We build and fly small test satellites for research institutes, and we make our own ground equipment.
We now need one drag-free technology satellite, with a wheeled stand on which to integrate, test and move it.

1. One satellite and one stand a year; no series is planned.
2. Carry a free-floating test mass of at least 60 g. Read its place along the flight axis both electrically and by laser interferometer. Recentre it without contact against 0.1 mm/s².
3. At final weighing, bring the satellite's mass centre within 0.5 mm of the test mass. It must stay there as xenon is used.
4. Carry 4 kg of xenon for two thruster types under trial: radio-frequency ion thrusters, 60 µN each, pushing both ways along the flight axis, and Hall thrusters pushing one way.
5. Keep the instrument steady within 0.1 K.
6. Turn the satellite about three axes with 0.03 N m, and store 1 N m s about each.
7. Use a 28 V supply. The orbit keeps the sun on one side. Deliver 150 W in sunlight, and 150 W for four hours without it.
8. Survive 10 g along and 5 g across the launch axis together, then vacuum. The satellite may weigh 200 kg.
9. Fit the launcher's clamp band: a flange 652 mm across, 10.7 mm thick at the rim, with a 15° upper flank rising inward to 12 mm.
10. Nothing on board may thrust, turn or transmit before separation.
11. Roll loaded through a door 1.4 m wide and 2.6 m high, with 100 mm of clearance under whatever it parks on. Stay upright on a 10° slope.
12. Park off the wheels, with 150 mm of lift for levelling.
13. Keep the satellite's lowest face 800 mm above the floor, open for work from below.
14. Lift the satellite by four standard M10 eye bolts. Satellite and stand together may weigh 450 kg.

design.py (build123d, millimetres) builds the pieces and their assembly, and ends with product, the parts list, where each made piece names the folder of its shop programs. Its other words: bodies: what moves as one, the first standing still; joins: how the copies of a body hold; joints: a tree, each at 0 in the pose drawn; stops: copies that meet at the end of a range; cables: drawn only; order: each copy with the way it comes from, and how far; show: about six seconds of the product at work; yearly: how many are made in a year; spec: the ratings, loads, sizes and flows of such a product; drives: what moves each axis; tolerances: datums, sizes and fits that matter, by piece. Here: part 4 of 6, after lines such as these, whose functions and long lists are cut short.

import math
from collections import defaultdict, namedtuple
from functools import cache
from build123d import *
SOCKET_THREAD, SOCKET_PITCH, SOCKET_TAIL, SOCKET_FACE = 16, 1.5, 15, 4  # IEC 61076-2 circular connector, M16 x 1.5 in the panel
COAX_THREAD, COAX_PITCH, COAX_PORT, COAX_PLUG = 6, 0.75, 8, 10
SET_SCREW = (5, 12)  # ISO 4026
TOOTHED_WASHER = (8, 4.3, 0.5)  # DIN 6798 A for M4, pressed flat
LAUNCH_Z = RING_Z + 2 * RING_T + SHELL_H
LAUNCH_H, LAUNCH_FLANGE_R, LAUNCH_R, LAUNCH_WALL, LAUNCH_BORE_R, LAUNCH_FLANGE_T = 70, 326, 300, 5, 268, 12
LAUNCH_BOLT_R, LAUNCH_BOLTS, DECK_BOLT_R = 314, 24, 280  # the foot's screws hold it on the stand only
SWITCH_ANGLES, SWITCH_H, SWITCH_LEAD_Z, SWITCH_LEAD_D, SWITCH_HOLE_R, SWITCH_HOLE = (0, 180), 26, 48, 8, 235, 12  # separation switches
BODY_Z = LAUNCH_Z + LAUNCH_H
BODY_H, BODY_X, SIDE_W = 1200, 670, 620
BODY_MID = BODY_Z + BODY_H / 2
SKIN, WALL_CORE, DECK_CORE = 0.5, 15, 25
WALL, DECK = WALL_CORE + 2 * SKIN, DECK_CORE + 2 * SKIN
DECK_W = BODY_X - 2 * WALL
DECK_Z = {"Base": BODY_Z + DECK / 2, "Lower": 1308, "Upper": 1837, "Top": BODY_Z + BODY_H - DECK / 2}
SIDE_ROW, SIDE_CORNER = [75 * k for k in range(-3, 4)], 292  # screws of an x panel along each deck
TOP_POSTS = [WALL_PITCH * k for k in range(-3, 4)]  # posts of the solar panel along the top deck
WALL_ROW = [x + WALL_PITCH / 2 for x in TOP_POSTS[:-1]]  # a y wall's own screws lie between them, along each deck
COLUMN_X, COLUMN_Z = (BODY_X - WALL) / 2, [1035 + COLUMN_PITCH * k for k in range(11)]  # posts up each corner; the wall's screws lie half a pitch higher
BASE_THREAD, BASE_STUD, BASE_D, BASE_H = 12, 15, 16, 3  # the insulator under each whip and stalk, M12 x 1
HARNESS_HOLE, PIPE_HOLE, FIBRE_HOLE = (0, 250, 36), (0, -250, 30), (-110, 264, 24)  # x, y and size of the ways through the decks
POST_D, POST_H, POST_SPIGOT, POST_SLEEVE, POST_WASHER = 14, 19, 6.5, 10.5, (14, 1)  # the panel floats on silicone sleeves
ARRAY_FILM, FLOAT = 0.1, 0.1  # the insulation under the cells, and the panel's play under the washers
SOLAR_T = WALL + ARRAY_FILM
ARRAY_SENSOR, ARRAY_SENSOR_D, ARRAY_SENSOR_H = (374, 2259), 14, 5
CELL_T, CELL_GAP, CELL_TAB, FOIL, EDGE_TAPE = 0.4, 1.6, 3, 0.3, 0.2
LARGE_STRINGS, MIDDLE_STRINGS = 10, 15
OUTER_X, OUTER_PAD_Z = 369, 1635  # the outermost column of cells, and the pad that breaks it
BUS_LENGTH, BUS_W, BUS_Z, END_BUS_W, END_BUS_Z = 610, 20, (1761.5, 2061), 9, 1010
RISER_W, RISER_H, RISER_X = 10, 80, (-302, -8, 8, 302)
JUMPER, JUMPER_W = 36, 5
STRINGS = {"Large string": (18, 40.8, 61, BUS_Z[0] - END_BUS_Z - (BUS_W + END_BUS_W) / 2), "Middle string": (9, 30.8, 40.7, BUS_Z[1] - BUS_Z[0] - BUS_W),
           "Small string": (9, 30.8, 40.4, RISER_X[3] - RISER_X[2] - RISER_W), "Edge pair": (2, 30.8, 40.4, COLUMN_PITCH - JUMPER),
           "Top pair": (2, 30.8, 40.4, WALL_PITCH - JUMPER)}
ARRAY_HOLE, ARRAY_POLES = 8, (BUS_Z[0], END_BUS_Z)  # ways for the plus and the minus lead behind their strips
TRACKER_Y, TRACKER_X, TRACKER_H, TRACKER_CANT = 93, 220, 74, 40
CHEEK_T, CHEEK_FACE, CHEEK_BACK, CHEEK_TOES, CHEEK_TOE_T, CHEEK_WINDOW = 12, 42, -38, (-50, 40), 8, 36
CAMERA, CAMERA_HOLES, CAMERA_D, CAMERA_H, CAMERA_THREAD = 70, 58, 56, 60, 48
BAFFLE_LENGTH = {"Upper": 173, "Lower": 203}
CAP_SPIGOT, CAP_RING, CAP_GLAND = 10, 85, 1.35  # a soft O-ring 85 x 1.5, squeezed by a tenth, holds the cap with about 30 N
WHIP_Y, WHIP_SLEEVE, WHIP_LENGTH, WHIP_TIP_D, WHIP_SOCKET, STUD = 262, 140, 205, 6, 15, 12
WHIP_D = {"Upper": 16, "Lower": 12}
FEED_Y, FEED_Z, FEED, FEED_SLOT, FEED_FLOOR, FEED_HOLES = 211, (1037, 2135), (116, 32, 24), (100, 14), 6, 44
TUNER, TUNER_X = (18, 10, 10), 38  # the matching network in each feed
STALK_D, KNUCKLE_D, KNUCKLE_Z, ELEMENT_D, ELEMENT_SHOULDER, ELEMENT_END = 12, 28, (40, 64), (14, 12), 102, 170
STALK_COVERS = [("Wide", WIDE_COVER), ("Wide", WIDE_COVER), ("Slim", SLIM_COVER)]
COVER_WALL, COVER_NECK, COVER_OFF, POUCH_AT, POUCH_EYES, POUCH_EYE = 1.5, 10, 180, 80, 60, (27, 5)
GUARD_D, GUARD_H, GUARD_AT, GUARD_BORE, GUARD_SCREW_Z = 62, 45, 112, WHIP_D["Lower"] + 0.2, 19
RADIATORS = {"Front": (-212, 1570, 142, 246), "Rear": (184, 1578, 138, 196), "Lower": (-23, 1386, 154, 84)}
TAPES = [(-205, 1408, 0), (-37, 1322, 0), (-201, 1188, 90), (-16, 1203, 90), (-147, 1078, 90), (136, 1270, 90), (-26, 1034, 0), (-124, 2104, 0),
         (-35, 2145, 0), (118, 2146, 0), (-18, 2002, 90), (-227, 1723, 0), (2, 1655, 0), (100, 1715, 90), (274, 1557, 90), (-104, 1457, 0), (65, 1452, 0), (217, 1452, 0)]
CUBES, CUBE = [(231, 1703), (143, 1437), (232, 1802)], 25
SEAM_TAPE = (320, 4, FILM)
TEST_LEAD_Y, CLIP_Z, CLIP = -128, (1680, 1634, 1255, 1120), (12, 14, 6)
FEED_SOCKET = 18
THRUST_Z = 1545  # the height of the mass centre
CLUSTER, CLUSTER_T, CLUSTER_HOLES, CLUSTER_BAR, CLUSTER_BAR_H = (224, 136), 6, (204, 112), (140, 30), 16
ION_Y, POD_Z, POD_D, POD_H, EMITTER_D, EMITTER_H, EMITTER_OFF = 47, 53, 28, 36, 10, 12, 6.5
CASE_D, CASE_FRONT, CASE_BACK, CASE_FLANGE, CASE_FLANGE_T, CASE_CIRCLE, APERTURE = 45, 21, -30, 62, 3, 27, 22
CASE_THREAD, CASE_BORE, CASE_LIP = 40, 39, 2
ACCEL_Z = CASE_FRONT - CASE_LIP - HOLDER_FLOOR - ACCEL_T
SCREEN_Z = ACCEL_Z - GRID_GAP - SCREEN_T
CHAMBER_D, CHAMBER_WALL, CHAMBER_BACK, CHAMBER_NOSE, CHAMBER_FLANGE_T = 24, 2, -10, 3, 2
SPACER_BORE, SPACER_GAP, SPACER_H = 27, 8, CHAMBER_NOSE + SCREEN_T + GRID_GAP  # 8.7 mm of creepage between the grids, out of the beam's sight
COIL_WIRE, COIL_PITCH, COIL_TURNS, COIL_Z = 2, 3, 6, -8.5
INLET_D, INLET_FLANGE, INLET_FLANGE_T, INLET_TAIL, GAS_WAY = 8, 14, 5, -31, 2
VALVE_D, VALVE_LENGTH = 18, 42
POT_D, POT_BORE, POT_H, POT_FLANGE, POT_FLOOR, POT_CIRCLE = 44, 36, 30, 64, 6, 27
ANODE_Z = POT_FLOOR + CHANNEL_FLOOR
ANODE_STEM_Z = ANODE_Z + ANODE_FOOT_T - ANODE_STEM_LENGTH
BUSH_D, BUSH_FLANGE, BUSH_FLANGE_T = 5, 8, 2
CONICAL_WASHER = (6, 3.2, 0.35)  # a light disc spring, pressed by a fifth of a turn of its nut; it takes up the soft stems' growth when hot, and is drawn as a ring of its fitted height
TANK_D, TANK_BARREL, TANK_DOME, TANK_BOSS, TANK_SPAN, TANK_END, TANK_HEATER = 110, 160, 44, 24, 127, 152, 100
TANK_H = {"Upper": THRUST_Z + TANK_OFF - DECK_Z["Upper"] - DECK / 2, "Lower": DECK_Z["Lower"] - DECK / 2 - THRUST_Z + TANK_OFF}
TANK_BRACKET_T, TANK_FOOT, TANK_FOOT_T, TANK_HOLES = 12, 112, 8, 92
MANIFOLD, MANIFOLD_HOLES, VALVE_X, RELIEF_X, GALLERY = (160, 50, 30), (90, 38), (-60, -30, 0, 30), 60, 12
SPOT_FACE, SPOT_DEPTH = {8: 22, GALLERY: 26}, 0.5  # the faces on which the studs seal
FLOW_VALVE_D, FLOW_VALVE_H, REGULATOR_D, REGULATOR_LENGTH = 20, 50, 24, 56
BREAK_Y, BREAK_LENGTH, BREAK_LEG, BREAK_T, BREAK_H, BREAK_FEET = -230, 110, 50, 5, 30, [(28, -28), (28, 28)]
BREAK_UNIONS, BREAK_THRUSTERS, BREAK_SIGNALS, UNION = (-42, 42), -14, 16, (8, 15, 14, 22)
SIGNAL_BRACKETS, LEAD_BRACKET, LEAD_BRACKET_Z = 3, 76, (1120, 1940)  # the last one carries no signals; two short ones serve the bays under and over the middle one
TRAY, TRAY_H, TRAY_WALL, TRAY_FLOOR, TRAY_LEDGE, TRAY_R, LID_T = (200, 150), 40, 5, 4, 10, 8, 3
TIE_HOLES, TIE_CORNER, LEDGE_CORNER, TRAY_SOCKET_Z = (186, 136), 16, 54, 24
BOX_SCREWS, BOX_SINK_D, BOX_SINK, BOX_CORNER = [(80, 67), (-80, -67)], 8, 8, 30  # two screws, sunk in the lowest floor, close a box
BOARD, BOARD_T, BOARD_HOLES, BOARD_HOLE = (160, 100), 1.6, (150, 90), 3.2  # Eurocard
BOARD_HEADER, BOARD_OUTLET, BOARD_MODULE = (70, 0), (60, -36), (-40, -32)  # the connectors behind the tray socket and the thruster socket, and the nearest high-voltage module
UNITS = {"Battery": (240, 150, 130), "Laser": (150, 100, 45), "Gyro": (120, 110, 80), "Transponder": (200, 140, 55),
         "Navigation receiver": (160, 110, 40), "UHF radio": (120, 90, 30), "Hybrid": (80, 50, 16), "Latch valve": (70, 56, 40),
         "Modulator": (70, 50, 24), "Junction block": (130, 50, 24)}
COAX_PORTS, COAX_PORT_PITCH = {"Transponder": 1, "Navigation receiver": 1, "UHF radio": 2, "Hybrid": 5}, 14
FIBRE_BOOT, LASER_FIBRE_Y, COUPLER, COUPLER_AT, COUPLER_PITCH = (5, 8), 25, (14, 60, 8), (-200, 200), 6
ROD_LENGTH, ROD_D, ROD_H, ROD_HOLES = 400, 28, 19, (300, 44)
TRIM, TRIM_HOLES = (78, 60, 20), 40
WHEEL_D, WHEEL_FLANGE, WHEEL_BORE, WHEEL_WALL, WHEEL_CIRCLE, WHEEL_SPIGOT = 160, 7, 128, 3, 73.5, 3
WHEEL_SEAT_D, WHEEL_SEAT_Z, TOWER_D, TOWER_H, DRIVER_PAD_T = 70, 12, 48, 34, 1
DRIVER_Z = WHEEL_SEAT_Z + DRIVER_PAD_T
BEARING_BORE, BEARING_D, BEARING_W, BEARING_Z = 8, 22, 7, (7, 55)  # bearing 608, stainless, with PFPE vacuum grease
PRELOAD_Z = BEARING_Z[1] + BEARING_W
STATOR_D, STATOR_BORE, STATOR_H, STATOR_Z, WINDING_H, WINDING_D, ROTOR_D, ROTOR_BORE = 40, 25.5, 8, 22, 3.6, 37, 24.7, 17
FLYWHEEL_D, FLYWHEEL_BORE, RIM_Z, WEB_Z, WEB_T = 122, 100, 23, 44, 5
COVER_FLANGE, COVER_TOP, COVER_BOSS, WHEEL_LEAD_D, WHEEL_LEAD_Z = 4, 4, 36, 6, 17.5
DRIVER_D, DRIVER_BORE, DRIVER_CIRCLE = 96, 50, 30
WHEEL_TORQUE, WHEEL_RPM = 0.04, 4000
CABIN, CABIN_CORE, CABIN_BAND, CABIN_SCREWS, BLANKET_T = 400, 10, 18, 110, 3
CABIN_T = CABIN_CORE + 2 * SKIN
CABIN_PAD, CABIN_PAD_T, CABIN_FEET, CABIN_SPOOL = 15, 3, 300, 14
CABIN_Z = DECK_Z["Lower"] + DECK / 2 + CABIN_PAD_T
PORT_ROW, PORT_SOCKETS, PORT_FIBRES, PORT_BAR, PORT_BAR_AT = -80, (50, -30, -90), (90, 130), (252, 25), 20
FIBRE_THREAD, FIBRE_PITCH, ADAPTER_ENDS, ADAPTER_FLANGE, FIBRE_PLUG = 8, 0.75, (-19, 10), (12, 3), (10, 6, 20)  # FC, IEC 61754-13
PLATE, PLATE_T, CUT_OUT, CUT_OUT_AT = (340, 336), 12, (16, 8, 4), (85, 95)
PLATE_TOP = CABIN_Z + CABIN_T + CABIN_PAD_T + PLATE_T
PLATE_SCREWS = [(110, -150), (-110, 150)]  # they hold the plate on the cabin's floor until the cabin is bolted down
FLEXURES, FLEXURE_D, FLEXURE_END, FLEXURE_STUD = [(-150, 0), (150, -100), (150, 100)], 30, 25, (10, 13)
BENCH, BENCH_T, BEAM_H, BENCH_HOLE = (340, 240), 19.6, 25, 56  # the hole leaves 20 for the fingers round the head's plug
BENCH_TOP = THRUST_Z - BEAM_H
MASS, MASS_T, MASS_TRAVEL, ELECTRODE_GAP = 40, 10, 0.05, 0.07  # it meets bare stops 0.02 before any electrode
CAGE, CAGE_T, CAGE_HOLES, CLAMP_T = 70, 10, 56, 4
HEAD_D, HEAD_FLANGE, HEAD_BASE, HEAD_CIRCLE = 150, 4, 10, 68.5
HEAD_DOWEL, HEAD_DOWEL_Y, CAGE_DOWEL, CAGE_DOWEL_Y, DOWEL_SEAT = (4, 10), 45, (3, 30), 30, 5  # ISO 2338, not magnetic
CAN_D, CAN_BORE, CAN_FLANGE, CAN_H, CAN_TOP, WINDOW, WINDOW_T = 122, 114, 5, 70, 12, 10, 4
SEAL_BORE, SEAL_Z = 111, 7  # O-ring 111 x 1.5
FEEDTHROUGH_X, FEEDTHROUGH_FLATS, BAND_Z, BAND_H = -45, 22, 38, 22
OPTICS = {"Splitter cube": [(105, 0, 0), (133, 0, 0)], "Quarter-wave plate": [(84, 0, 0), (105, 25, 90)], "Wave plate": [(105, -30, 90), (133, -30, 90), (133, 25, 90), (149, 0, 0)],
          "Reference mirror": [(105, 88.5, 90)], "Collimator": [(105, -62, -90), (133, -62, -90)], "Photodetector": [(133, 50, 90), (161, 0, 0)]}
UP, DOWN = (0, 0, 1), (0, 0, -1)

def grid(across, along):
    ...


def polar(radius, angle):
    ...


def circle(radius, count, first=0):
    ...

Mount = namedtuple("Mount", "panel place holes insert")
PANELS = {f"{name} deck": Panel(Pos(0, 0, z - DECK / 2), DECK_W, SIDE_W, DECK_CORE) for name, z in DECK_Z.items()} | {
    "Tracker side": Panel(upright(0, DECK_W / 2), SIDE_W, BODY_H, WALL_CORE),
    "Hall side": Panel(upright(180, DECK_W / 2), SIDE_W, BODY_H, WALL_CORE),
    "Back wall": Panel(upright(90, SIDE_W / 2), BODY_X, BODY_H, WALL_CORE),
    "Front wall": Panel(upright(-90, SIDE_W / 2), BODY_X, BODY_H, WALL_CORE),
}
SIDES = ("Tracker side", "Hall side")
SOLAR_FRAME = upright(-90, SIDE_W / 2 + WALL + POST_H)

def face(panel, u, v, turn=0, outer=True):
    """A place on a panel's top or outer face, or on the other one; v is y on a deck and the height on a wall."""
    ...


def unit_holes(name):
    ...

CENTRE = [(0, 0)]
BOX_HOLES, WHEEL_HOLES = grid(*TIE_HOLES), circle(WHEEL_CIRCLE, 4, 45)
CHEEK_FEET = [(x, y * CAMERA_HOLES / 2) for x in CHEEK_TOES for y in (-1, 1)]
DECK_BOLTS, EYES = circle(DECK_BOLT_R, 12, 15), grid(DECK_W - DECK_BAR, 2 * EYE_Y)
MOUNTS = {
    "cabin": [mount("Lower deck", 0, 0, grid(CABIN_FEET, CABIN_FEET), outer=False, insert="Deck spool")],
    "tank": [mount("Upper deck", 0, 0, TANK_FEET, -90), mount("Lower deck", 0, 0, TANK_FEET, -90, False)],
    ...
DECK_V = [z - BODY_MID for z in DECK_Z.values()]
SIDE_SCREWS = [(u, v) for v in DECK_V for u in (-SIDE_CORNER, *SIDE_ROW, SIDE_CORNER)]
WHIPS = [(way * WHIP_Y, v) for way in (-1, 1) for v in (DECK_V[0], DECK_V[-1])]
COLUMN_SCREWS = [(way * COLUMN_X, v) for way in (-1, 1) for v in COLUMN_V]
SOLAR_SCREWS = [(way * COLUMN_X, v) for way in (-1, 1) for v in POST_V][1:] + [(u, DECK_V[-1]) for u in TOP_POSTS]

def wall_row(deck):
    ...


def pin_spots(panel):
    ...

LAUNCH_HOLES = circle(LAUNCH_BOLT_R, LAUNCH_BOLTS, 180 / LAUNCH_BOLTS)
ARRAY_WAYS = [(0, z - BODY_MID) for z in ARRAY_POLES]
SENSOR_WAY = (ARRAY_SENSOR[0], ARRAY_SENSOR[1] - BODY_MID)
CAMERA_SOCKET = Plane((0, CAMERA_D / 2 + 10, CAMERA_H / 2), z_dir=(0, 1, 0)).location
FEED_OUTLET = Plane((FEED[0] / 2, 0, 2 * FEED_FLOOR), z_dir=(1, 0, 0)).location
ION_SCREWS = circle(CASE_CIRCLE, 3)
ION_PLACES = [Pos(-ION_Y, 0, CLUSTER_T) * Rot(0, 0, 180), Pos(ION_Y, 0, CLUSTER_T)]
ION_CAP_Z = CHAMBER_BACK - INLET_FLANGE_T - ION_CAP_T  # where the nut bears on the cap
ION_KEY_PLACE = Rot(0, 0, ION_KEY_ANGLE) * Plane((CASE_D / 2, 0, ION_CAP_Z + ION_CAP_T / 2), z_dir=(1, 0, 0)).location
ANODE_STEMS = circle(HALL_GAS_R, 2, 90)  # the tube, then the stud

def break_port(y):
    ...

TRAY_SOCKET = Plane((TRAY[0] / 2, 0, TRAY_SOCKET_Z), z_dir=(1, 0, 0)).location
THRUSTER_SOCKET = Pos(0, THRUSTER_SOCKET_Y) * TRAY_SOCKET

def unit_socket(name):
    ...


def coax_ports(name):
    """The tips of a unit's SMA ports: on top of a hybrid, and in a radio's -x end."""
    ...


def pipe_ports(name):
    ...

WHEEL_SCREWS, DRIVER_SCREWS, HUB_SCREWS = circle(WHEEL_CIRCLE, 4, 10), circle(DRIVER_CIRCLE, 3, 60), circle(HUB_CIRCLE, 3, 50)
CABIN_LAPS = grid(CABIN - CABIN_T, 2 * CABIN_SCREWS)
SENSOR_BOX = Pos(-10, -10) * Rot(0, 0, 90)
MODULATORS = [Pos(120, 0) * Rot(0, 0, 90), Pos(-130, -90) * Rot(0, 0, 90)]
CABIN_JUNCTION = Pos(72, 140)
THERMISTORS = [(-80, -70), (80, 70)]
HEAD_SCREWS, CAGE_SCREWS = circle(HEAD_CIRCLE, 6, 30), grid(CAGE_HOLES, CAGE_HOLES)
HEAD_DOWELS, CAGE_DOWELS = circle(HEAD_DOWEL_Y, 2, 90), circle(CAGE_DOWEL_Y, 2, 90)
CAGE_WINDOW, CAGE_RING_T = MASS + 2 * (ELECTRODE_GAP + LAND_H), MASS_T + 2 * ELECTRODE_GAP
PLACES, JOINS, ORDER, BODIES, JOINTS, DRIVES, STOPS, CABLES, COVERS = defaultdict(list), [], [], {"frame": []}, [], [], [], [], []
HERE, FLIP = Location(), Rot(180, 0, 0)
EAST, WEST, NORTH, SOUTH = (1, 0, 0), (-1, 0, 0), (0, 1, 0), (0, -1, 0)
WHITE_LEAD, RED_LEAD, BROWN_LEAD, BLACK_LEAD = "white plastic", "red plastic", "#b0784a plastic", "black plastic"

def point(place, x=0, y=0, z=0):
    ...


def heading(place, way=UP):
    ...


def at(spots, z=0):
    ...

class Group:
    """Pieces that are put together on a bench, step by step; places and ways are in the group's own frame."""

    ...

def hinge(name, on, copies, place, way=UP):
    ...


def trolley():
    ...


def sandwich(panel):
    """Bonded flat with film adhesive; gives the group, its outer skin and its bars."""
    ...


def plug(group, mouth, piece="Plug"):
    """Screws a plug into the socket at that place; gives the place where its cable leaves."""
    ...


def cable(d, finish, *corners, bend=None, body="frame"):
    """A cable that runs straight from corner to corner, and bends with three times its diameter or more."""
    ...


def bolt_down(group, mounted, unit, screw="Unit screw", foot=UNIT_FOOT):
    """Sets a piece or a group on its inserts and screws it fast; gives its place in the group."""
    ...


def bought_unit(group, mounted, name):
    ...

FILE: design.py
def electronics_box(group, name, mounted, *boards, thrusters=False):
    """Two trays, each with its board and socket, screwed together under one lid and then tied down; gives their plugs, those for thrusters last."""
    box, levels = Group(name, mounted.place), [Pos(0, 0, level * TRAY_H) for level in range(len(boards))]
    sockets = [("Tray", TRAY_SOCKET)] + [("Thruster", THRUSTER_SOCKET)] * thrusters
    tail, face_z, top = TRAY[0] / 2 - SOCKET_TAIL, TRAY_LEDGE + BOARD_T, len(boards) * TRAY_H + LID_T
    # Leads from a socket to the board: the header's, then the cathode heaters' or the coils', and the supply modules' flying leads
    leads = [(WHITE_LEAD, *BOARD_HEADER, TRAY_SOCKET_Z)] + [(BROWN_LEAD, *BOARD_OUTLET, TRAY_SOCKET_Z), (RED_LEAD, *BOARD_MODULE, TRAY_SOCKET_Z + 6)] * thrusters
    for level, board in zip(levels, boards):
        box.fit("Thruster tray" if thrusters else "Tray", level)
        box.fit(board, level * Pos(0, 0, TRAY_LEDGE))
        box.screw("Board screw", level, grid(*BOARD_HOLES), face_z)
        for kind, socket in sockets:
            box.screw(f"{kind} socket", level * socket)
        for finish, x, y, z in leads:
            cable(3, finish, *(point(mounted.place * level, *spot) for spot in ((tail, y, z), (x, y, z), (x, y, face_z))))
    box.fit("Lid", Pos(0, 0, top - LID_T))
    box.fit("Box screw", *(spot * FLIP for spot in at(BOX_SCREWS, BOX_SINK)), way=DOWN, travel=100)
    box.screw("Box nut", HERE, BOX_SCREWS, top)
    place = bolt_down(group, mounted, box, "Tie screw", top)
    return [plug(group, place * level * socket * Pos(0, 0, SOCKET_FACE), f"{kind} plug") for kind, socket in sockets for level in levels]


def reaction_wheel(group, name, mounted):
    wheel, rotor = Group(name + " case", mounted.place), Group(name + " rotor", mounted.place)
    base = wheel.fit("Wheel base", HERE)
    wheel.fit("Driver pad", Pos(0, 0, WHEEL_SEAT_Z))
    wheel.fit("Driver board", Pos(0, 0, DRIVER_Z))
    wheel.screw("Board screw", HERE, DRIVER_SCREWS, DRIVER_Z + BOARD_T)
    stator = [wheel.lay(piece, Pos(0, 0, STATOR_Z)) for piece in ("Motor stack", "Motor windings")]
    wheel.step(stator, UP, 30)
    JOINS.append([stator[0], base[0], "glue"])
    turning = shaft = rotor.fit("Wheel shaft", HERE)
    turning = turning + rotor.fit("Motor rotor", Pos(0, 0, STATOR_Z), way=DOWN, join="glue", to=shaft) + rotor.fit("Flywheel", HERE)
    turning += rotor.screw("Hub screw", HERE, HUB_SCREWS, WEB_Z + WEB_T)
    for z, way in zip(BEARING_Z, (DOWN, UP)):
        rings = [rotor.lay(piece, Pos(0, 0, z)) for piece in ("Bearing inner ring", "Bearing outer ring")]
        rotor.step(rings, way, 20)
        JOINS.extend([[rings[0], shaft[0], "press"]] + [[rings[1], base[0], "glue"]] * (way == DOWN))
        turning.append(rings[0])
    wheel.take(rotor, UP, 50)
    cover = wheel.fit("Wheel cover", HERE, travel=70)
    wheel.screw("Wheel grommet", Pos(WHEEL_BORE / 2 + WHEEL_WALL, 0, WHEEL_LEAD_Z) * Rot(0, 90, 0), join="glue", to=cover)
    wheel.screw("Cover screw", HERE, WHEEL_SCREWS, WHEEL_FLANGE + COVER_FLANGE)
    wheel.screw("Preload screw", HERE, z=PRELOAD_Z)
    bolt_down(group, mounted, wheel, "Flange screw", WHEEL_FLANGE + COVER_FLANGE)
    hinge(name, "frame", turning, mounted.place)
    DRIVES.append({"joint": name, "by": [stator[0], turning[1]], "rated": WHEEL_TORQUE, "peak": 2 * WHEEL_TORQUE, "speed": 6 * WHEEL_RPM, "brake": False})
    board = DRIVER_Z + BOARD_T
    cable(1.2, "red plastic", *(point(mounted.place, -r, 2, z) for r, z in ((WINDING_D / 2 - 1, STATOR_Z + STATOR_H + WINDING_H), (WINDING_D / 2 - 1, WEB_Z - 3), (DRIVER_D / 2 - 6, WEB_Z - 3), (DRIVER_D / 2 - 6, board))))
    return [point(mounted.place, r, 0, WHEEL_LEAD_Z + 0.2) for r in (DRIVER_D / 2 - 4, WHEEL_D / 2 + 20)]


def tracker_axis(mounted):
    return mounted.place * Pos(0, 0, TRACKER_H) * Rot(0, 90 - TRACKER_CANT, 0)


def star_tracker(group, mounted, turn):
    place = group.inside(mounted.place)
    group.fit("Tracker cheek", *(place * Pos(0, (way * CAMERA_HOLES + CHEEK_T) / 2) * Rot(90, 0, 0) for way in (-1, 1)), way=heading(place))
    group.screw("Unit screw", place, CHEEK_FEET, CHEEK_TOE_T, 20)
    axis = group.inside(tracker_axis(mounted)) * Rot(0, 0, turn)
    group.screw("Star camera", axis)
    group.screw("Unit screw", axis, grid(CAMERA_HOLES, CAMERA_HOLES), 6, 20)
    return plug(group, axis * CAMERA_SOCKET)


def xenon_tank(group, name, mounted):
    tank, axis = Group(f"{name.lower()} tank", mounted.place), Pos(0, 0, TANK_H[name]) * Rot(0, 90, 0)
    bottle = tank.fit("Xenon tank", axis)
    tank.screw("Tank heater", axis, z=-TANK_HEATER / 2, travel=220, join="glue", to=bottle)
    for turn, way in ((0, EAST), (180, WEST)):
        tank.fit(f"{name} tank bracket", Rot(0, 0, turn) * Plane((TANK_SPAN, 0, 0), x_dir=NORTH, z_dir=EAST).location, way=way, travel=40, join="glue", to=bottle)
    bolt_down(group, mounted, tank, foot=TANK_FOOT_T)


def flow_unit(group, valve, mounted):
    unit = Group(f"{valve.lower()} unit", mounted.place)
    inlet, outlet = Pos(MANIFOLD[0] / 2 - SPOT_DEPTH, 0, MANIFOLD[2] / 2) * Rot(0, 90, 0), Pos(0, 0, MANIFOLD[2] - SPOT_DEPTH)
    unit.fit("Manifold", HERE)
    unit.screw(valve, outlet, [(x, 0) for x in VALVE_X])
    unit.screw("Relief valve", outlet, [(RELIEF_X, 0)])
    unit.screw("Regulator", inlet)
    unit.screw("Pressure sensor", Rot(0, 0, 180) * inlet)
    bolt_down(group, mounted, unit, "Block screw", MANIFOLD[2])


def break_bracket(group, number, mounted):
    bracket = Group(f"break bracket {number}", mounted.place)
    bracket.fit("Break bracket", HERE)
    signals = [("Socket", BREAK_SIGNALS)] if number <= SIGNAL_BRACKETS else []
    for piece, y in (("Thruster socket", BREAK_THRUSTERS), *signals, *(("Pipe union", y) for y in BREAK_UNIONS)):
        bracket.screw(piece, break_port(y))
    bolt_down(group, mounted, bracket, foot=BREAK_T)


def ion_cluster(group, number, mounted):
    cluster = Group(f"ion cluster {number}", mounted.place)
    cluster.fit("Cluster plate", HERE)
    for side, place in enumerate(ION_PLACES):
        thruster, chamber = (Group(f"{name} {2 * number + side - 1}", mounted.place * place) for name in ("ion thruster", "discharge unit"))
        thruster.fit("Ion case", HERE)
        thruster.fit("Grid holder", Pos(0, 0, CASE_FRONT - CASE_LIP), way=DOWN)
        wall = chamber.fit("Discharge chamber", HERE)
        chamber.fit("Screen grid", Pos(0, 0, SCREEN_Z), join="glue", to=wall)
        chamber.fit("RF coil", Pos(0, 0, COIL_Z), way=DOWN, join="glue", to=wall)
        chamber.fit("Gas inlet", Pos(0, 0, CHAMBER_BACK) * FLIP, way=DOWN, join="glue", to=wall)
        chamber.fit("Grid spacer", Pos(0, 0, ACCEL_Z - SPACER_H))
        chamber.fit("Accelerator grid", Pos(0, 0, ACCEL_Z))
        thruster.take(chamber, DOWN, 60)
        thruster.fit("Ion cap", Pos(0, 0, ION_CAP_Z), way=DOWN)
        thruster.screw("Key screw", ION_KEY_PLACE, z=-0.2)
        thruster.fit("Ion nut", Pos(0, 0, ION_CAP_Z), way=DOWN)
        thruster.screw("Ignition valve", Pos(0, 0, INLET_TAIL) * FLIP)
        cluster.take(thruster, UP, 90)
        cluster.screw("Board screw", place, ION_SCREWS, CASE_FLANGE_T)
    for pod in at(circle(POD_Z, 2, 90), CLUSTER_BAR_H):
        holder = cluster.screw("Neutralizer pod", pod)
        cluster.screw("Neutralizer", pod, circle(EMITTER_OFF, 2), POD_H - EMITTER_H + 2, join="glue", to=holder)
    bolt_down(group, mounted, cluster, foot=CLUSTER_T)


def hall_thruster(group, number, mounted):
    thruster, core = Group(f"Hall thruster {number}", mounted.place), Group(f"Hall pole {number}", mounted.place)
    pot, pole = thruster.fit("Hall pot", HERE), core.fit("Hall pole", HERE)
    core.fit("Hall magnet", Pos(0, 0, POT_FLOOR), way=DOWN, join="glue", to=pole)
    thruster.take(core, UP, 40)
    JOINS.append([pole[0], pot[0], "glue"])
    thruster.fit("Hall channel", Pos(0, 0, POT_FLOOR))
    anode, stems = Group(f"Hall anode {number}", mounted.place), at(ANODE_STEMS, ANODE_STEM_Z)
    distributor = anode.fit("Hall anode", Pos(0, 0, ANODE_Z))
    for piece, place in zip(("Anode tube", "Anode stud"), stems):
        anode.fit(piece, place, way=DOWN, join="braze", to=distributor)
    thruster.take(anode, UP, 50)
    thruster.fit("Anode bush", *at(ANODE_STEMS), way=DOWN)
    thruster.screw("Conical washer", FLIP, ANODE_STEMS, BUSH_FLANGE_T)
    thruster.screw("Anode nut", FLIP, ANODE_STEMS, BUSH_FLANGE_T + CONICAL_WASHER[2])
    thruster.fit("Gas isolator", stems[0], way=DOWN)
    thruster.screw("Hall cathode", Pos(0, POT_CIRCLE, POT_FLOOR))
    bolt_down(group, mounted, thruster, foot=POT_FLOOR)


CABIN_TURNS = {"floor": HERE, "north": Rot(90, 0, 0) * Rot(0, 0, 90), "east": Rot(0, 0, 90) * Rot(-90, 0, 0), "west": Rot(0, 0, -90) * Rot(-90, 0, 0), "roof": FLIP, "south": Rot(-90, 0, 0) * Rot(0, 0, 90)}
CABIN_FRAMES = {name: Pos(0, 0, CABIN_Z + CABIN / 2) * turn * Pos(0, 0, -CABIN / 2) for name, turn in CABIN_TURNS.items()}


def cabin_port(v):
    """A port's place on the back panel's outer face, looking outward."""
    return CABIN_FRAMES["north"] * Pos(PORT_ROW, v) * FLIP


def cabin_panel(name):
    """Its inner face looks along the z axis of its frame."""
    floor, ports, panel = name == "floor", name == "north", Group(f"cabin {name}", CABIN_FRAMES[name])
    layers = {"floor": ("Cabin floor skin", "Cabin floor core", "Floor blanket"), "north": ("Cabin port skin", "Cabin port core", "Port blanket")}
    skin, core, blanket = layers.get(name, ("Cabin skin", "Cabin core", "Blanket"))
    outer = panel.fit(skin, HERE)
    filling = panel.fit("Cabin frame", Pos(0, 0, SKIN), join="glue", to=outer) + panel.fit(core, Pos(0, 0, SKIN), join="glue", to=outer)
    if floor:
        filling += panel.fit("Cabin spool", *at(grid(CABIN_FEET, CABIN_FEET), SKIN + CABIN_CORE), join="glue", to=outer)
        filling += panel.fit("Cabin insert", *at(PLATE_SCREWS, SKIN + CABIN_CORE), join="glue", to=outer)
    if ports:
        filling += panel.fit("Port bar", Pos(PORT_ROW, PORT_BAR_AT, SKIN) * Rot(0, 0, 90), join="glue", to=outer)
    inner = panel.fit(skin, Pos(0, 0, SKIN + CABIN_CORE), join="glue", to=filling)
    panel.fit("Heater", Pos(0, 0, CABIN_T), join="glue", to=inner)
    panel.fit("Thermistor", *at(THERMISTORS, CABIN_T), join="glue", to=inner)
    if floor:
        panel.fit("Insulating pad", *at(grid(CABIN_FEET, CABIN_FEET) + PLATE_SCREWS, CABIN_T), join="glue", to=inner)
        panel.fit("Insulating pad", *at(grid(CABIN_FEET, CABIN_FEET), -CABIN_PAD_T), way=DOWN, join="glue", to=outer)
    if ports:
        for piece, spots in (("Socket", PORT_SOCKETS), ("Fibre adapter", PORT_FIBRES)):
            panel.fit(piece, *(panel.inside(cabin_port(v)) for v in spots), way=DOWN)
    panel.fit(blanket, Pos(0, 0, -BLANKET_T), way=DOWN, join="glue", to=outer)
    return panel


def optical_bench(ends):
    bench, ring_z = Group("optical bench", Pos(0, 0, BENCH_TOP)), HEAD_BASE + CAGE_T
    slab = bench.fit("Optical bench", Pos(0, 0, -BENCH_T))
    bench.fit("Head dowel", *at(HEAD_DOWELS, -DOWEL_SEAT), join="press", to=slab)
    head, underside = Group("sensor base", bench.frame), Pos(FEEDTHROUGH_X, 0) * FLIP
    base = head.fit("Sensor base", HERE)
    head.screw("Feedthrough", underside)
    head.fit("Cage dowel", *at(CAGE_DOWELS, HEAD_BASE - DOWEL_SEAT), join="press", to=base)
    bench.take(head, UP, 30)
    bench.fit("Sensor seal", Pos(0, 0, SEAL_Z))
    bench.fit("Electrode plate", Pos(0, 0, HEAD_BASE))
    cage = bench.fit("Electrode ring", Pos(0, 0, ring_z))
    mass = bench.fit("Test mass", Pos(0, 0, ring_z + ELECTRODE_GAP))
    bench.fit("Electrode plate", Pos(0, 0, ring_z + CAGE_RING_T + CAGE_T) * FLIP)
    top = ring_z + CAGE_RING_T + CAGE_T + CLAMP_T
    clamp = bench.fit("Cage clamp", Pos(0, 0, top - CLAMP_T))
    bench.screw("Cage screw", HERE, CAGE_SCREWS, top, 45)
    bench.screw("Wire anchor", HERE, z=top, travel=10, join="glue", to=clamp)
    can = bench.fit("Sensor can", HERE)  # it goes on over the cage when that is wired to the feedthrough
    bench.screw("Flange screw", HERE, HEAD_SCREWS, HEAD_FLANGE + CAN_FLANGE)
    band = bench.fit("Sensor heater", Pos(0, 0, BAND_Z), join="glue", to=can)
    bench.fit("Sensor blanket", Pos(0, 0, BAND_Z), join="glue", to=band)
    bench.fit("Thermistor", Pos(0, 35, CAN_H), join="glue", to=can)
    bench.screw("Viewport", Pos(CAN_D / 2, 0, BEAM_H) * Rot(0, 90, 0), travel=10, join="glue", to=can)
    bench.screw("Ion pump", Pos(0, 0, CAN_H))
    ends["sensor head"] = [plug(bench, underside * Pos(0, 0, SOCKET_FACE))]
    for piece, spots in OPTICS.items():
        bench.fit(piece, *(Pos(x, y) * Rot(0, 0, turn) for x, y, turn in spots), join="glue", to=slab)
    BODIES["test mass"] = mass
    JOINTS.append({"name": "test mass", "type": "slide", "on": "frame", "moves": "test mass", "at": [0, 0, THRUST_Z], "axis": EAST, "range": [-MASS_TRAVEL, MASS_TRAVEL]})
    # Electrostatic: a land of 293 mm2 across 0.07 mm (37 pF) pulls with 2 uN at 2.8 V, and from the far stop with 10 uN at 10.5 V; the drivers give 22 V
    DRIVES.append({"joint": "test mass", "by": cage + mass, "rated": 2e-6, "peak": 1e-5, "speed": 0.1, "brake": False})
    return bench


def instrument_cabin(ends):
    cabin = Group("cabin")
    panels = {name: cabin_panel(name) for name in CABIN_FRAMES}
    cabin.take(panels["floor"])
    deck = Pos(0, 0, PLATE_TOP)
    plate = cabin.fit("Instrument plate", deck * Pos(0, 0, -PLATE_T))
    cabin.screw("Plate screw", deck, PLATE_SCREWS)
    cabin.screw("Thermal cut-out", deck, [CUT_OUT_AT], join="glue", to=plate)
    ends["sensor electronics"] = electronics_box(cabin, "sensor electronics", Mount(None, deck * SENSOR_BOX, BOX_HOLES, None), "Readout board", "Readout board")
    ends["Modulator"] = [plug(cabin, bolt_down(cabin, Mount(None, deck * place, unit_holes("Modulator"), None), piece) * unit_socket("Modulator"))
                         for piece, place in zip(("Modulator", "Offset modulator"), MODULATORS)]
    bolt_down(cabin, Mount(None, deck * CABIN_JUNCTION, unit_holes("Junction block"), None), "Junction block")
    cabin.screw("Flexure", deck, FLEXURES)
    cabin.take(optical_bench(ends))
    cabin.screw("Bench screw", HERE, FLEXURES, BENCH_TOP)
    cabin.take(panels["north"], NORTH, 60)  # the payload is wired to it while the other panels are off
    ends["payload fibres"] = [plug(cabin, cabin_port(v) * Pos(0, 0, ADAPTER_ENDS[0]) * FLIP, "Fibre plug") for v in PORT_FIBRES]
    for name in ("east", "west", "roof", "south"):
        cabin.take(panels[name], heading(panels[name].frame, DOWN), 60)
    for panel in panels.values():
        cabin.screw("Cabin screw", panel.frame * FLIP, CABIN_LAPS)
    return cabin


def solar_panel():
    panel, top = Group("solar panel", SOLAR_FRAME), SOLAR_T
    back = panel.fit("Solar back skin", HERE)
    core = panel.fit("Solar core", Pos(0, 0, SKIN), join="glue", to=back)
    front = panel.fit("Solar face skin", Pos(0, 0, SKIN + WALL_CORE), join="glue", to=core)
    skin = panel.fit("Array film", Pos(0, 0, WALL), join="glue", to=front)
    sleeves = panel.fit("Post sleeve", *at(SOLAR_SCREWS), way=DOWN, join="glue", to=core)
    JOINS.extend([post, sleeve, "glue"] for post, sleeve in zip(panel.fit("Panel post", *at(SOLAR_SCREWS), way=DOWN), sleeves))
    panel.fit("Coax grommet", Pos(*SENSOR_WAY) * FLIP, way=DOWN, join="glue", to=core)
    panel.fit("Array grommet", *(spot * FLIP for spot in at(ARRAY_WAYS)), way=DOWN, join="glue", to=core)
    panel.fit("Edge tape", HERE, join="glue", to=core)
    bond = lambda piece, spots, turn=0: panel.fit(piece, *(Pos(x, z - BODY_MID, top) * Rot(0, 0, turn) for x, z in spots), travel=10, join="glue", to=skin)
    field = lambda name, count, top_edge: bond(name, [((k - (count - 1) / 2) * STRINGS[name][2], top_edge - STRINGS[name][3] / 2) for k in range(count)], 90)
    between = lambda values: [(a + b) / 2 for a, b in zip(values, values[1:])]
    screw_row, (_, _, across, length) = DECK_Z["Top"], STRINGS["Small string"]
    field("Large string", LARGE_STRINGS, BUS_Z[0] - BUS_W / 2)
    field("Middle string", MIDDLE_STRINGS, BUS_Z[1] - BUS_W / 2)
    bond("Small string", [(x, screw_row + k * across) for x in between(RISER_X)[::2] for k in (-2, -1, 1, 2)])
    for k in (0.5, 1.5):
        bond("Small string", [(OUTER_X, OUTER_PAD_Z + way * (JUMPER / 2 + k * length)) for way in (-1, 1)], 90)
    bond("Top pair", [(x, screw_row) for x in between(TOP_POSTS)[:-1]])
    bond("Edge pair", [(-COLUMN_X, z) for z in between(COLUMN_Z)[1:]] + [(COLUMN_X, z) for z in between(COLUMN_Z)], 90)
    bond("Bus strip", [(0, z) for z in BUS_Z])
    bond("End strip", [(0, END_BUS_Z)])
    bond("Riser strip", [(x, screw_row + way * 1.5 * across) for x in RISER_X for way in (-1, 1)], 90)
    bond("Jumper", [(u, v + BODY_MID) for u, v in SOLAR_SCREWS[:-1]] + [(OUTER_X, OUTER_PAD_Z)])
    bond("Array sun sensor", [ARRAY_SENSOR])
    return panel


def side_fittings(group, side, skin):
    """What is fixed to an x panel, and piped and wired there, before it goes on."""
    number = SIDES.index(side) + 1
    bond = lambda piece, spots: group.fit(piece, *(group.inside(face(side, *spot)) for spot in spots), travel=30, join="glue", to=skin)
    ion_cluster(group, number, MOUNTS["cluster"][number - 1])
    for k, mounted in enumerate(MOUNTS["break"], 1):
        if mounted.panel == side:
            break_bracket(group, k, mounted)
    for mounted in MOUNTS["feed"]:
        if mounted.panel == side:
            place = bolt_down(group, mounted, "Antenna feed", foot=FEED_FLOOR)
            group.screw("Feed outlet", place * FEED_OUTLET, travel=12)
            group.screw("Feed tuner", place, [(TUNER_X, 0)], FEED_FLOOR, join="glue", to=[f"Antenna feed-{len(PLACES['Antenna feed'])}"])
    group.fit("Whip base", *at(WHIPS, WALL))
    bond("Seam tape", [(0, BODY_Z + BODY_H - SEAM_TAPE[1] / 2)])
    if side == "Hall side":
        for k, mounted in enumerate(MOUNTS["Hall"], 1):
            hall_thruster(group, k, mounted)
        for mounted in MOUNTS["lead"]:
            group.screw("Socket", bolt_down(group, mounted, "Lead bracket", foot=BREAK_T) * break_port(0))
        return
    group.fit("Stalk base", *(group.inside(mounted.place) for mounted in MOUNTS["stalk"]))
    for name, (y, z, _, _) in RADIATORS.items():
        bond(f"{name} radiator", [(y, z)])
    bond("Hook tape", TAPES)
    bond("Alignment cube", CUBES)
    bond("Cable clip", [(TEST_LEAD_Y, z) for z in CLIP_Z])
    bolt_down(group, MOUNTS["sun sensor"][0], "Sun sensor")
    for mounted in MOUNTS["earth"]:
        bonding_screws(group, "Earthing screw", group.inside(mounted.place), CENTRE)


def bonding_screws(group, piece, place, spots):
    """Their toothed washers bite into the skin, where its paint is masked, and so earth it."""
    group.screw("Toothed washer", place, spots)
    group.screw(piece, place, spots, TOOTHED_WASHER[2])


def panel_screws(group, panel, spots, bonding=()):
    place = PANELS[panel].frame * Pos(0, 0, WALL)
    group.screw("Panel screw", place, [spot for spot in spots if spot not in bonding])
    if bonding:
        bonding_screws(group, "Panel screw", place, bonding)


def shear_pins(group, panel, bars):
    """Pressed through a wall into the decks' edges, until they are flush."""
    edge, pins = [*SIDES, "Back wall", "Front wall"].index(panel), group.screw("Shear pin", PANELS[panel].frame, pin_spots(panel), WALL, 35)
    seats = [bars[f"{deck} deck"][0 if deck == "Base" else edge] for deck in DECK_Z]
    JOINS.extend([pin, seats[k // 2], "press"] for k, pin in enumerate(pins))


def pulled_off(name, copies, place, way=EAST, **held):
    """A cover that is taken off before flight."""
    BODIES[name] = copies
    COVERS.append(name)
    JOINTS.append({"name": name, "type": "slide", "on": "frame", "moves": name, "at": place, "axis": way, "range": [0, COVER_OFF], "loose": True, **held})


def outside_fittings(satellite):
    """Baffles, antennas and ground covers go on last."""
    for deck, mounted in zip(BAFFLE_LENGTH, MOUNTS["tracker"]):
        axis = tracker_axis(mounted) * Pos(0, 0, CAMERA_H)
        shade = satellite.screw(f"{deck} baffle", axis, travel=250)
        cap = Group(f"{deck.lower()} dust cap", axis * Pos(0, 0, BAFFLE_LENGTH[deck]))
        parts = cap.fit("Tracker cap", HERE) + cap.fit("Cap ring", Pos(0, 0, -CAP_SPIGOT / 2), way=DOWN)
        satellite.take(cap, heading(axis), 30)
        pulled_off(f"{deck.lower()} cap", parts, point(cap.frame), heading(axis), holds_by=parts[1:] + shade)
    sleeves = {}
    for side in SIDES:
        for u, v in WHIPS:
            root = face(side, u, v + BODY_MID)
            sleeves[side, u > 0, v > 0] = sleeve = satellite.screw("Upper whip" if v > 0 else "Lower whip", root)
            satellite.screw("Whip tip", root, z=WHIP_SLEEVE - WHIP_SOCKET, join="glue", to=sleeve)
    for number, (mounted, (kind, rows)) in enumerate(zip(MOUNTS["stalk"], STALK_COVERS), 1):
        satellite.screw("Antenna stalk", mounted.place)
        element = satellite.screw("Antenna element", mounted.place, z=KNUCKLE_Z[1])
        cover = Group(f"antenna cover {number}", mounted.place)
        parts = cover.fit(f"{kind} cover", HERE)
        parts = parts + cover.fit(f"{kind} liner", Pos(0, 0, rows[0][0]), way=DOWN, join="glue", to=parts)
        satellite.take(cover, EAST, 130)
        pulled_off(f"cover {number}", parts, point(mounted.place, z=rows[0][0]), holds_by=parts[1:] + element)
    pouch = Group("warning pouch", face("Tracker side", WHIP_Y, DECK_Z["Top"]) * Pos(0, 0, POUCH_AT))
    parts = pouch.fit("Warning pouch", Rot(90, 0, 0))
    parts = parts + pouch.fit("Pouch liner", *(Pos(0, 0, (way * POUCH_EYES - POUCH_EYE[1]) / 2) for way in (-1, 1)), travel=10, join="glue", to=parts)
    satellite.take(pouch, EAST, 200)
    pulled_off("pouch", parts, point(pouch.frame), holds_by=parts[2:] + sleeves["Tracker side", True, True])
    seat = face("Hall side", WHIP_Y, DECK_Z["Base"]) * Pos(0, 0, GUARD_AT)
    guard = satellite.screw("Whip guard", seat, travel=110) + satellite.screw("Guard screw", seat * Pos(0, WHIP_D["Lower"] / 2 + SET_SCREW[1], GUARD_SCREW_Z) * Rot(-90, 0, 0))
    pulled_off("guard", guard, point(seat), WEST, holds_by=guard[1:] + sleeves["Hall side", True, False])

def satellite():
    """Builds the whole product; gives the places where cables end."""
    whole, ends = Group("product"), {}
    whole.take(trolley())
    launch = whole.fit("Launch ring", Pos(0, 0, LAUNCH_Z))
    for angle in SWITCH_ANGLES:
        whole.screw("Ring grommet", Rot(0, 0, angle) * Pos(LAUNCH_R, 0, LAUNCH_Z + SWITCH_LEAD_Z) * Rot(0, 90, 0), join="glue", to=launch)
    whole.screw("Launch screw", HERE, LAUNCH_HOLES, LAUNCH_Z + LAUNCH_FLANGE_T)
    whole.screw("Separation switch", HERE, [polar(LAUNCH_BOLT_R, a) for a in SWITCH_ANGLES], LAUNCH_Z + LAUNCH_FLANGE_T)
    groups, skins, bars = {}, {}, {}
    for panel in PANELS:
        groups[panel], skins[panel], bars[panel] = sandwich(panel)
    on = lambda mounted: groups[mounted.panel]
    lower = groups["Lower deck"]
    lower.take(instrument_cabin(ends), UP, 100)
    lower.screw("Cabin bolt", lower.inside(MOUNTS["cabin"][0].place), MOUNTS["cabin"][0].holes, travel=60)
    for name, piece, ports, z in (("cabin leads", "Plug", PORT_SOCKETS, SOCKET_FACE), ("cabin fibres", "Fibre plug", PORT_FIBRES, ADAPTER_ENDS[1])):
        ends[name] = [plug(lower, lower.inside(cabin_port(v)) * Pos(0, 0, z), piece) for v in ports]
    lower.fit("Fibre coupler", Pos(*COUPLER_AT) * FLIP, way=DOWN, join="glue", to=["Lower deck skin-1"])
    for name, valve, tank, flow in zip(TANK_H, ("Flow valve", "Hall flow valve"), MOUNTS["tank"], MOUNTS["flow unit"]):
        xenon_tank(on(tank), name, tank)
        flow_unit(on(flow), valve, flow)
    for name in ("Battery", "Laser", "Gyro", "Transponder", "Navigation receiver", "UHF radio", "Latch valve"):
        ends[name] = [bought_unit(on(mounted), mounted, name) for mounted in MOUNTS[name]]
    for name, boards in (("power unit", ["Power board"] * 2), ("computer", ["Computer board", "Thermal board"]), ("phasemeter", ["Phasemeter board"] * 2),
                         ("ion control", ["Thruster board"] * 2), ("Hall control", ["Hall board"] * 2)):
        ends[name] = electronics_box(on(MOUNTS[name][0]), name, MOUNTS[name][0], *boards, thrusters="control" in name)
    ends["tracker"] = [star_tracker(on(mounted), mounted, turn) for mounted, turn in zip(MOUNTS["tracker"], (0, 180))]
    ends["wheel"] = [reaction_wheel(on(mounted), f"{name} wheel", mounted) for name, mounted in zip(("roll", "pitch", "yaw"), MOUNTS["wheel"])]
    for kind, piece in (("Junction block", "Junction block"), ("rod", "Torque rod"), ("Hybrid", "Hybrid")):
        for mounted in MOUNTS[kind]:
            bolt_down(on(mounted), mounted, piece)
    back = groups["Back wall"]
    for mounted in MOUNTS["socket"]:
        back.screw("Socket", back.inside(mounted.place))
    back.screw("Arming plug", back.inside(MOUNTS["socket"][1].place), z=SOCKET_FACE)
    back.screw("Fill valve", back.inside(MOUNTS["fill valve"][0].place))
    for piece, mounted in zip(("Power socket", "Socket"), MOUNTS["top socket"]):
        on(mounted).screw(piece, on(mounted).inside(mounted.place))
        on(mounted).screw("Top grommet", on(mounted).inside(mounted.place) * Pos(0, 0, -DECK) * FLIP, join="glue", to=["Top deck skin-1"])
    for side in SIDES:
        side_fittings(groups[side], side, skins[side])

    whole.take(groups["Base deck"])
    whole.screw("Deck bolt", face("Base deck", 0, 0), DECK_BOLTS, travel=40)
    whole.take(back, NORTH)
    panel_screws(whole, "Back wall", wall_row("Base"))
    for deck in ("Lower", "Upper", "Top"):
        whole.take(groups[f"{deck} deck"], SOUTH, 700)
        panel_screws(whole, "Back wall", wall_row(deck))
    for side, way in zip(SIDES, (EAST, WEST)):
        whole.take(groups[side], way)
        panel_screws(whole, side, SIDE_SCREWS, [(SIDE_CORNER, v) for v in DECK_V])
    panel_screws(whole, "Back wall", COLUMN_SCREWS, COLUMN_SCREWS[:1])
    for panel in (*SIDES, "Back wall"):
        shear_pins(whole, panel, bars)
    # The x panels' leads and pipes are joined to the body's through the open front
    for name, piece, y, brackets in (("thrusters", "Thruster plug", BREAK_THRUSTERS, MOUNTS["break"]), ("signals", "Plug", BREAK_SIGNALS, MOUNTS["break"][:SIGNAL_BRACKETS]), ("leads", "Plug", 0, MOUNTS["lead"])):
        ends[name] = [plug(whole, mounted.place * break_port(y) * Pos(0, 0, SOCKET_FACE), piece) for mounted in brackets]
    for name in COAX_PORTS:
        ends[name + " coax"] = [plug(whole, mounted.place * port, "Coax plug") for mounted in MOUNTS[name] for port in coax_ports(name)]
    whole.take(groups["Front wall"], SOUTH)
    panel_screws(whole, "Front wall", COLUMN_SCREWS + [spot for deck in DECK_Z for spot in wall_row(deck)], COLUMN_SCREWS[:1])
    shear_pins(whole, "Front wall", bars)
    whole.take(solar_panel(), SOUTH)
    whole.screw("Panel washer", SOLAR_FRAME, SOLAR_SCREWS, SOLAR_T + FLOAT)
    whole.screw("Solar screw", SOLAR_FRAME, SOLAR_SCREWS, SOLAR_T + FLOAT + POST_WASHER[1], 70)
    ends["array"] = [plug(whole, mounted.place * Pos(0, 0, SOCKET_FACE), piece) for piece, mounted in zip(("Power plug", "Plug"), MOUNTS["top socket"])]
    for mounted in MOUNTS["trim"]:
        bolt_down(whole, mounted, "Trim mass", "Trim screw", TRIM[2])
    outside_fittings(whole)
    ORDER.extend(whole.steps)
    return ends


ENDS = satellite()

# ================================================================ harness and pipes
LOOM, LEAD, COAX, WIRE, PIPE, FIBRE, FIBRE_BEND = 6, 4, 2, 1, 3.2, 2, 30  # diameters, and the fibres' bend radius; the pipe is 1/8 inch
ARRAY_WIRE, LINK, HIGH_VOLTAGE = 2.5, 0.8, 1.2
INSIDE_X, JUNCTION_H = DECK_W / 2, UNITS["Junction block"][2]
BLOCK_Y, BLOCK_Z = SIDE_W / 2 - JUNCTION_H, [point(mounted.place)[2] for mounted in MOUNTS["Junction block"]]
BACK_LANE, SIDE_LANE, WALL_LANE, PIPE_LANE, CABIN_LANE = BLOCK_Y - 24, 213, 296, 228, 180  # where the bundles run
TERMINAL_ROW = 6
FRONT_LANE, UNION_LANE, RF_LANE, BREAK_LANE = -298, -281, -250, -200  # and those that are joined from the open front


def run(d, finish, start, *moves, **more):
    """A cable from a point; each move gives the coordinates that change."""
    corners = [xyz(start)]
    for move in moves:
        if math.dist((corners[-1] | move).values(), corners[-1].values()) > 0.01:
            corners.append(corners[-1] | move)
    cable(d, finish, *(corner.values() for corner in corners), **more)


def to_block(block, x, row=-1, lane=BACK_LANE):
    """The last moves to a terminal of a junction block on the back wall."""
    return {"y": lane}, {"x": x, "z": BLOCK_Z[block] + row * TERMINAL_ROW}, {"y": BLOCK_Y}


def to_cabin_block(k, lane=CABIN_LANE):
    """The last moves to a terminal of the cabin's junction block."""
    x, y, _ = point(CABIN_JUNCTION, 6 * (k // 2) - 56, (-1) ** k * TERMINAL_ROW)
    return {"y": lane}, {"x": x}, {"y": y}, {"z": PLATE_TOP + JUNCTION_H}


def mouth(name, k=0, x=0, y=0):
    return point(ENDS[name][k], x, y)


def xyz(spot):
    return dict(zip("xyz", spot))


def along(place, *spots):
    return [xyz(point(place, *spot)) for spot in spots]


def rod_end(k):
    """Where a torque rod's lead starts, and its first move."""
    rod = PLACES["Torque rod"][k]
    return point(rod, ROD_LENGTH / 2, 0, ROD_H), *along(rod, (ROD_LENGTH / 2 + 16, 0, ROD_H))


def platform_harness():
    run(LOOM, RED_LEAD, mouth("Battery"), *to_block(0, 22))
    for board, x in enumerate((-18, -30)):
        run(LOOM, RED_LEAD, mouth("power unit", board), *to_block(0, x))
    for x, finish in ((-8, RED_LEAD), (8, WHITE_LEAD)):
        for block in (0, 1):
            run(8, finish, (x, BLOCK_Y, BLOCK_Z[block] + TERMINAL_ROW), *to_block(block + 1, x, lane=HARNESS_HOLE[1]))
    for way, mounted, switch in zip((1, -1), MOUNTS["socket"], PLACES["Separation switch"]):
        run(LEAD, WHITE_LEAD, point(mounted.place, z=-SOCKET_TAIL), *to_block(0, way * 50))
        run(COAX, WHITE_LEAD, point(switch, z=SWITCH_H), {"z": LAUNCH_Z + SWITCH_LEAD_Z}, {"x": way * SWITCH_HOLE_R}, {"z": BODY_Z + DECK + 10}, *to_block(0, way * 40, lane=BACK_LANE + 10))
    run(COAX, WHITE_LEAD, *rod_end(0), *to_block(0, 58, 1, BACK_LANE + 6))
    for k, x in enumerate((-30, -42)):
        run(LEAD, WHITE_LEAD, mouth("Laser", k), {"y": 128}, {"z": BLOCK_Z[0] + 30}, *to_block(0, x, 1))
        run(LEAD, WHITE_LEAD, mouth("tracker", k), *to_block(2 - 2 * k, 46, 1, BACK_LANE - 30))
        run(LEAD, WHITE_LEAD, mouth("computer", k), *to_block(2, x))
        run(LEAD, WHITE_LEAD, mouth("phasemeter", k), *to_block(2, -x))
        run(LEAD, WHITE_LEAD, mouth("Transponder", k), {"y": 90}, {"z": BLOCK_Z[2] + 80}, *to_block(2, 30 * k - 15, 1, BACK_LANE - 30))
    run(LEAD, WHITE_LEAD, mouth("Gyro"), {"x": 220}, {"z": BLOCK_Z[2] + 80}, *to_block(2, 19, lane=BACK_LANE - 40))
    run(LEAD, WHITE_LEAD, mouth("UHF radio"), {"y": -30}, {"x": 80, "z": BLOCK_Z[2] + 70}, *to_block(2, 54, 1, BACK_LANE - 30))
    run(LEAD, WHITE_LEAD, mouth("Latch valve"), {"x": SIDE_LANE - 4}, *to_block(1, 52, lane=BACK_LANE - 30))
    for heater, way, block in zip(PLACES["Tank heater"], (1, -1), (2, 0)):
        x, y, z = point(heater)
        run(COAX, RED_LEAD, (x, y, z + way * (TANK_D + 1) / 2), {"z": z + way * (TANK_D / 2 + 14)}, *to_block(block, 26 * way, 1, BACK_LANE - 36))
    run(LEAD, WHITE_LEAD, mouth("Navigation receiver"), {"x": 33}, {"z": BLOCK_Z[2] + 60}, *to_block(2, 30, 1))
    for (board, outside), x in zip(ENDS["wheel"][1:], (58, -20)):
        run(3, WHITE_LEAD, board, xyz(outside), *to_block(2, x, -1, BACK_LANE - 30))


def radio_harness():
    """The UHF radio feeds the four whips of each end through a hybrid, each by its matching network; the stalks serve both transponders and the navigation receiver."""
    taps, tap = {high: [k + 5 * high for k in (0, 1, 3, 4)] for high in (False, True)}, 2 * FEED_FLOOR + 1
    for mounted in MOUNTS["feed"]:
        x, y, z = point(mounted.place)
        way, high = math.copysign(1, x), z > BODY_MID
        ports = sorted(taps[high], key=lambda k: way * mouth("Hybrid coax", k)[0])
        end, lane = mouth("Hybrid coax", ports[2 + (y < 0)]), RF_LANE - (12 if y < 0 else 6)
        run(COAX, BROWN_LEAD, point(mounted.place, TUNER_X - TUNER[0] / 2, 0, tap), *along(mounted.place, (0, 0, tap)), {"x": way * (INSIDE_X - (24 if y < 0 else 18))}, {"y": lane},
            {"z": end[2] + (-30 if high else 30)}, {"x": end[0]}, {"y": end[1]}, {"z": end[2]})
        outlet, whip_y, whip_z = mounted.place * FEED_OUTLET, math.copysign(WHIP_Y, y), DECK_Z["Top" if high else "Base"]
        cable(WIRE, "silver", point(mounted.place, TUNER_X + TUNER[0] / 2, 0, 2 * FEED_FLOOR), point(outlet, z=-COAX_PORT))
        run(1.2, BROWN_LEAD, point(outlet, z=FEED_SOCKET), *along(outlet, (0, 0, FEED_SOCKET + 12)), {"x": way * (BODY_X + BASE_H) / 2, "y": whip_y, "z": whip_z - math.copysign(BASE_D / 2, z - BODY_MID)})
    for high in (False, True):
        (x, y, z), end = mouth("Hybrid coax", 2 + 5 * high), mouth("UHF radio coax", high)
        rise = [{"z": z - 45}, {"y": RF_LANE}] if high else [{"z": z + 45}, {"x": -6, "y": PIPE_HOLE[1]}, {"z": DECK_Z["Top"] - 120}]
        run(COAX, BROWN_LEAD, (x, y, z), *rise, {"x": end[0]}, {"z": end[2]}, {"y": end[1]})
    for k, mounted in enumerate(MOUNTS["stalk"]):
        start, level = point(mounted.place, z=-BASE_STUD), DECK_Z["Top"] - 105 - 5 * k
        x, y, z = mouth("Transponder coax", k) if k < 2 else mouth("Navigation receiver coax")
        moves = [{"y": RF_LANE + 20}, {"z": level}, {"x": x}, {"z": z}, {"y": y}] if k < 2 else [{"z": level}, {"x": x - 20}, {"y": y, "z": z}, {"x": x}]
        run(COAX, BROWN_LEAD, start, {"x": WALL_LANE + 4 * k}, *moves)


def array_harness():
    """The lower bus strip is plus and the end strip minus; the middle field lies in series with the top fields."""
    front, (plus, minus), row, rim = -SIDE_W / 2 - WALL - POST_H - SOLAR_T, ARRAY_POLES, DECK_Z["Top"], (JUMPER - JUMPER_W) / 2
    gap, (x, y, z) = front + SOLAR_T + POST_H / 2, mouth("array")
    for way, finish, pole in ((1, RED_LEAD, plus), (-1, BLACK_LEAD, minus)):
        run(ARRAY_WIRE, finish, (way * ARRAY_WIRE / 2, front, pole), {"y": gap - 1}, {"x": WALL_ROW[2] + 10 * way, "z": row - 40}, {"z": z + 20}, {"x": x + way * ARRAY_WIRE / 2, "y": y}, {"z": z})
    x, y, z = mouth("array", 1)
    run(COAX, WHITE_LEAD, (ARRAY_SENSOR[0], front, ARRAY_SENSOR[1]), {"y": gap}, {"x": x}, {"y": y}, {"z": z})
    for way, finish, mounted in zip((-1, 1), (RED_LEAD, WHITE_LEAD), MOUNTS["top socket"]):
        run(LEAD, finish, point(mounted.place, z=-SOCKET_TAIL), {"z": BLOCK_Z[2] + 70}, *to_block(2, way * 36, 1, BACK_LANE - 36))
    # Links that lie behind the panel run in the gaps between the fields; the blocking diodes in the edge columns' links are not drawn
    link = lambda *spots: cable(LINK, BLACK_LEAD, *((x, front - CELL_T - LINK / 2, z) for x, z in spots))
    end, above, reach = BUS_LENGTH / 2, row + JUMPER, JUMPER / 2 + 2 * STRINGS["Small string"][3]
    for way in (-1, 1):
        link((way * RISER_X[2], above), (way * RISER_X[2], BUS_Z[1]))
        link((way * (end + 1.5), above), (way * (end + 1.5), minus), (way * (end - 3), minus))
        link((way * (COLUMN_X - rim), COLUMN_Z[-1]), (way * (end + 0.5), COLUMN_Z[-1]), (way * (end + 0.5), plus), (way * (end - 3), plus))
    link((rim - COLUMN_X, COLUMN_Z[1]), (-end - 0.5, COLUMN_Z[1]), (-end - 0.5, minus + 3), (3 - end, minus + 3))
    link((COLUMN_X, COLUMN_Z[0] - rim), (COLUMN_X, minus + 3), (end - 3, minus + 3))
    link((TOP_POSTS[-2] + rim, row + rim), (end + 3, row + rim), (end + 3, BUS_Z[1]), (end - 3, BUS_Z[1]))
    link((OUTER_X - rim, OUTER_PAD_Z + rim), (end + 0.5, OUTER_PAD_Z + rim), (end + 0.5, plus - 5), (end - 3, plus - 5))
    link((OUTER_X, OUTER_PAD_Z + reach), (RISER_X[3], OUTER_PAD_Z + reach))
    link((OUTER_X, OUTER_PAD_Z - reach), (OUTER_X, minus - 3), (end - 3, minus - 3))


def gas_lines():
    """Both tanks feed one line, so that they are filled and emptied alike; the latch valve parts it from the regulators."""
    stubs, pipe_y = [point(MOUNTS["Latch valve"][0].place * port) for port in pipe_ports("Latch valve")], PIPE_HOLE[1]
    for tank, (x, y, z), over in zip(PLACES["Xenon tank"], stubs[1::-1], (55, 30)):
        run(PIPE, "steel", point(tank, z=TANK_END), {"y": pipe_y}, {"z": z + over}, {"x": x, "y": y}, {"z": z})
    for regulator, stub in zip(PLACES["Regulator"], stubs[:1:-1]):
        x, y, z = point(regulator, z=REGULATOR_LENGTH)
        run(PIPE, "steel", stub, {"z": stub[2] + 15}, {"y": -WALL_LANE}, {"x": x}, {"z": z}, {"y": y})
    x, y, z = point(PLACES["Fill valve"][0], z=-SOCKET_TAIL)
    run(PIPE, "steel", point(PLACES["Xenon tank"][1], z=-TANK_END), {"y": SIDE_LANE}, {"z": z}, {"y": y})
    for way, sensor in zip((1, -1), PLACES["Pressure sensor"]):
        run(COAX, WHITE_LEAD, point(sensor, z=VALVE_LENGTH), {"y": BACK_LANE - 30}, {"x": way * 100}, *to_block(1, way * 46, lane=BACK_LANE - 30))


def break_tail(bracket, y, x=0, z=0):
    """Where a lead or pipe of the panel leaves a bracket."""
    return point(MOUNTS["break"][bracket].place * break_port(y), x, z, -SOCKET_TAIL)


def body_to_brackets():
    """The body's side of the thrusters' leads and pipes; bracket, board and pair of valves have the same number."""
    valves = PLACES["Flow valve"] + PLACES["Hall flow valve"]
    for k, mounted in enumerate(MOUNTS["break"]):
        box, board, side, way = ("ion control", "Hall control")[k // 2], k % 2, 1 - 2 * (k // 2), math.copysign(1, point(mounted.place)[0])
        level, (x, y, z) = THRUST_Z - 66 - 8 * k, mouth("thrusters", k)
        run(LOOM, RED_LEAD, mouth(box, 2 + board), {"z": level}, {"x": way * (SIDE_LANE + 16 * (k // 2))}, {"y": FRONT_LANE}, {"x": x, "z": z}, {"y": y})
        run(LEAD, RED_LEAD, mouth(box, board), {"z": BLOCK_Z[1] + TERMINAL_ROW + 30 * (1 - board)}, *([{"y": BACK_LANE - 18}] if not board else []),
            {"x": side * (48 - 12 * board), "z": BLOCK_Z[1] + TERMINAL_ROW}, {"y": BLOCK_Y})
        if k < SIGNAL_BRACKETS:
            run(3, WHITE_LEAD, mouth("signals", k), {"y": FRONT_LANE + 8}, {"x": way * (SIDE_LANE - 4), "z": level - 45}, *to_block(1, way * (20 + 4 * k), lane=BACK_LANE - 36))
        for n, union in enumerate(BREAK_UNIONS):
            valve, rank = valves[2 * k + n], 2 * board + n
            (x, y, z), (from_x, from_y, top) = point(mounted.place * break_port(union), z=UNION[3]), point(valve, z=FLOW_VALVE_H)
            run(PIPE, "steel", (from_x, from_y, top), {"z": top + 40 - 7 * rank}, {"x": side * (PIPE_LANE + 5 * rank), "y": UNION_LANE}, {"z": z}, {"x": x}, {"y": y})
            run(WIRE, WHITE_LEAD, (from_x - side * FLOW_VALVE_D / 2, from_y, top - 16), {"x": side * (SIDE_LANE + 2 * rank)}, *to_block(1, side * (56 + 2 * rank), lane=BACK_LANE - 36))
    for k, (block, x, row) in enumerate(((0, -58, 1), (2, -50, -1))):
        run(3, WHITE_LEAD, mouth("leads", k), {"y": FRONT_LANE + 8}, {"x": -PIPE_LANE - 10}, *to_block(block, x, row, BACK_LANE - 30))
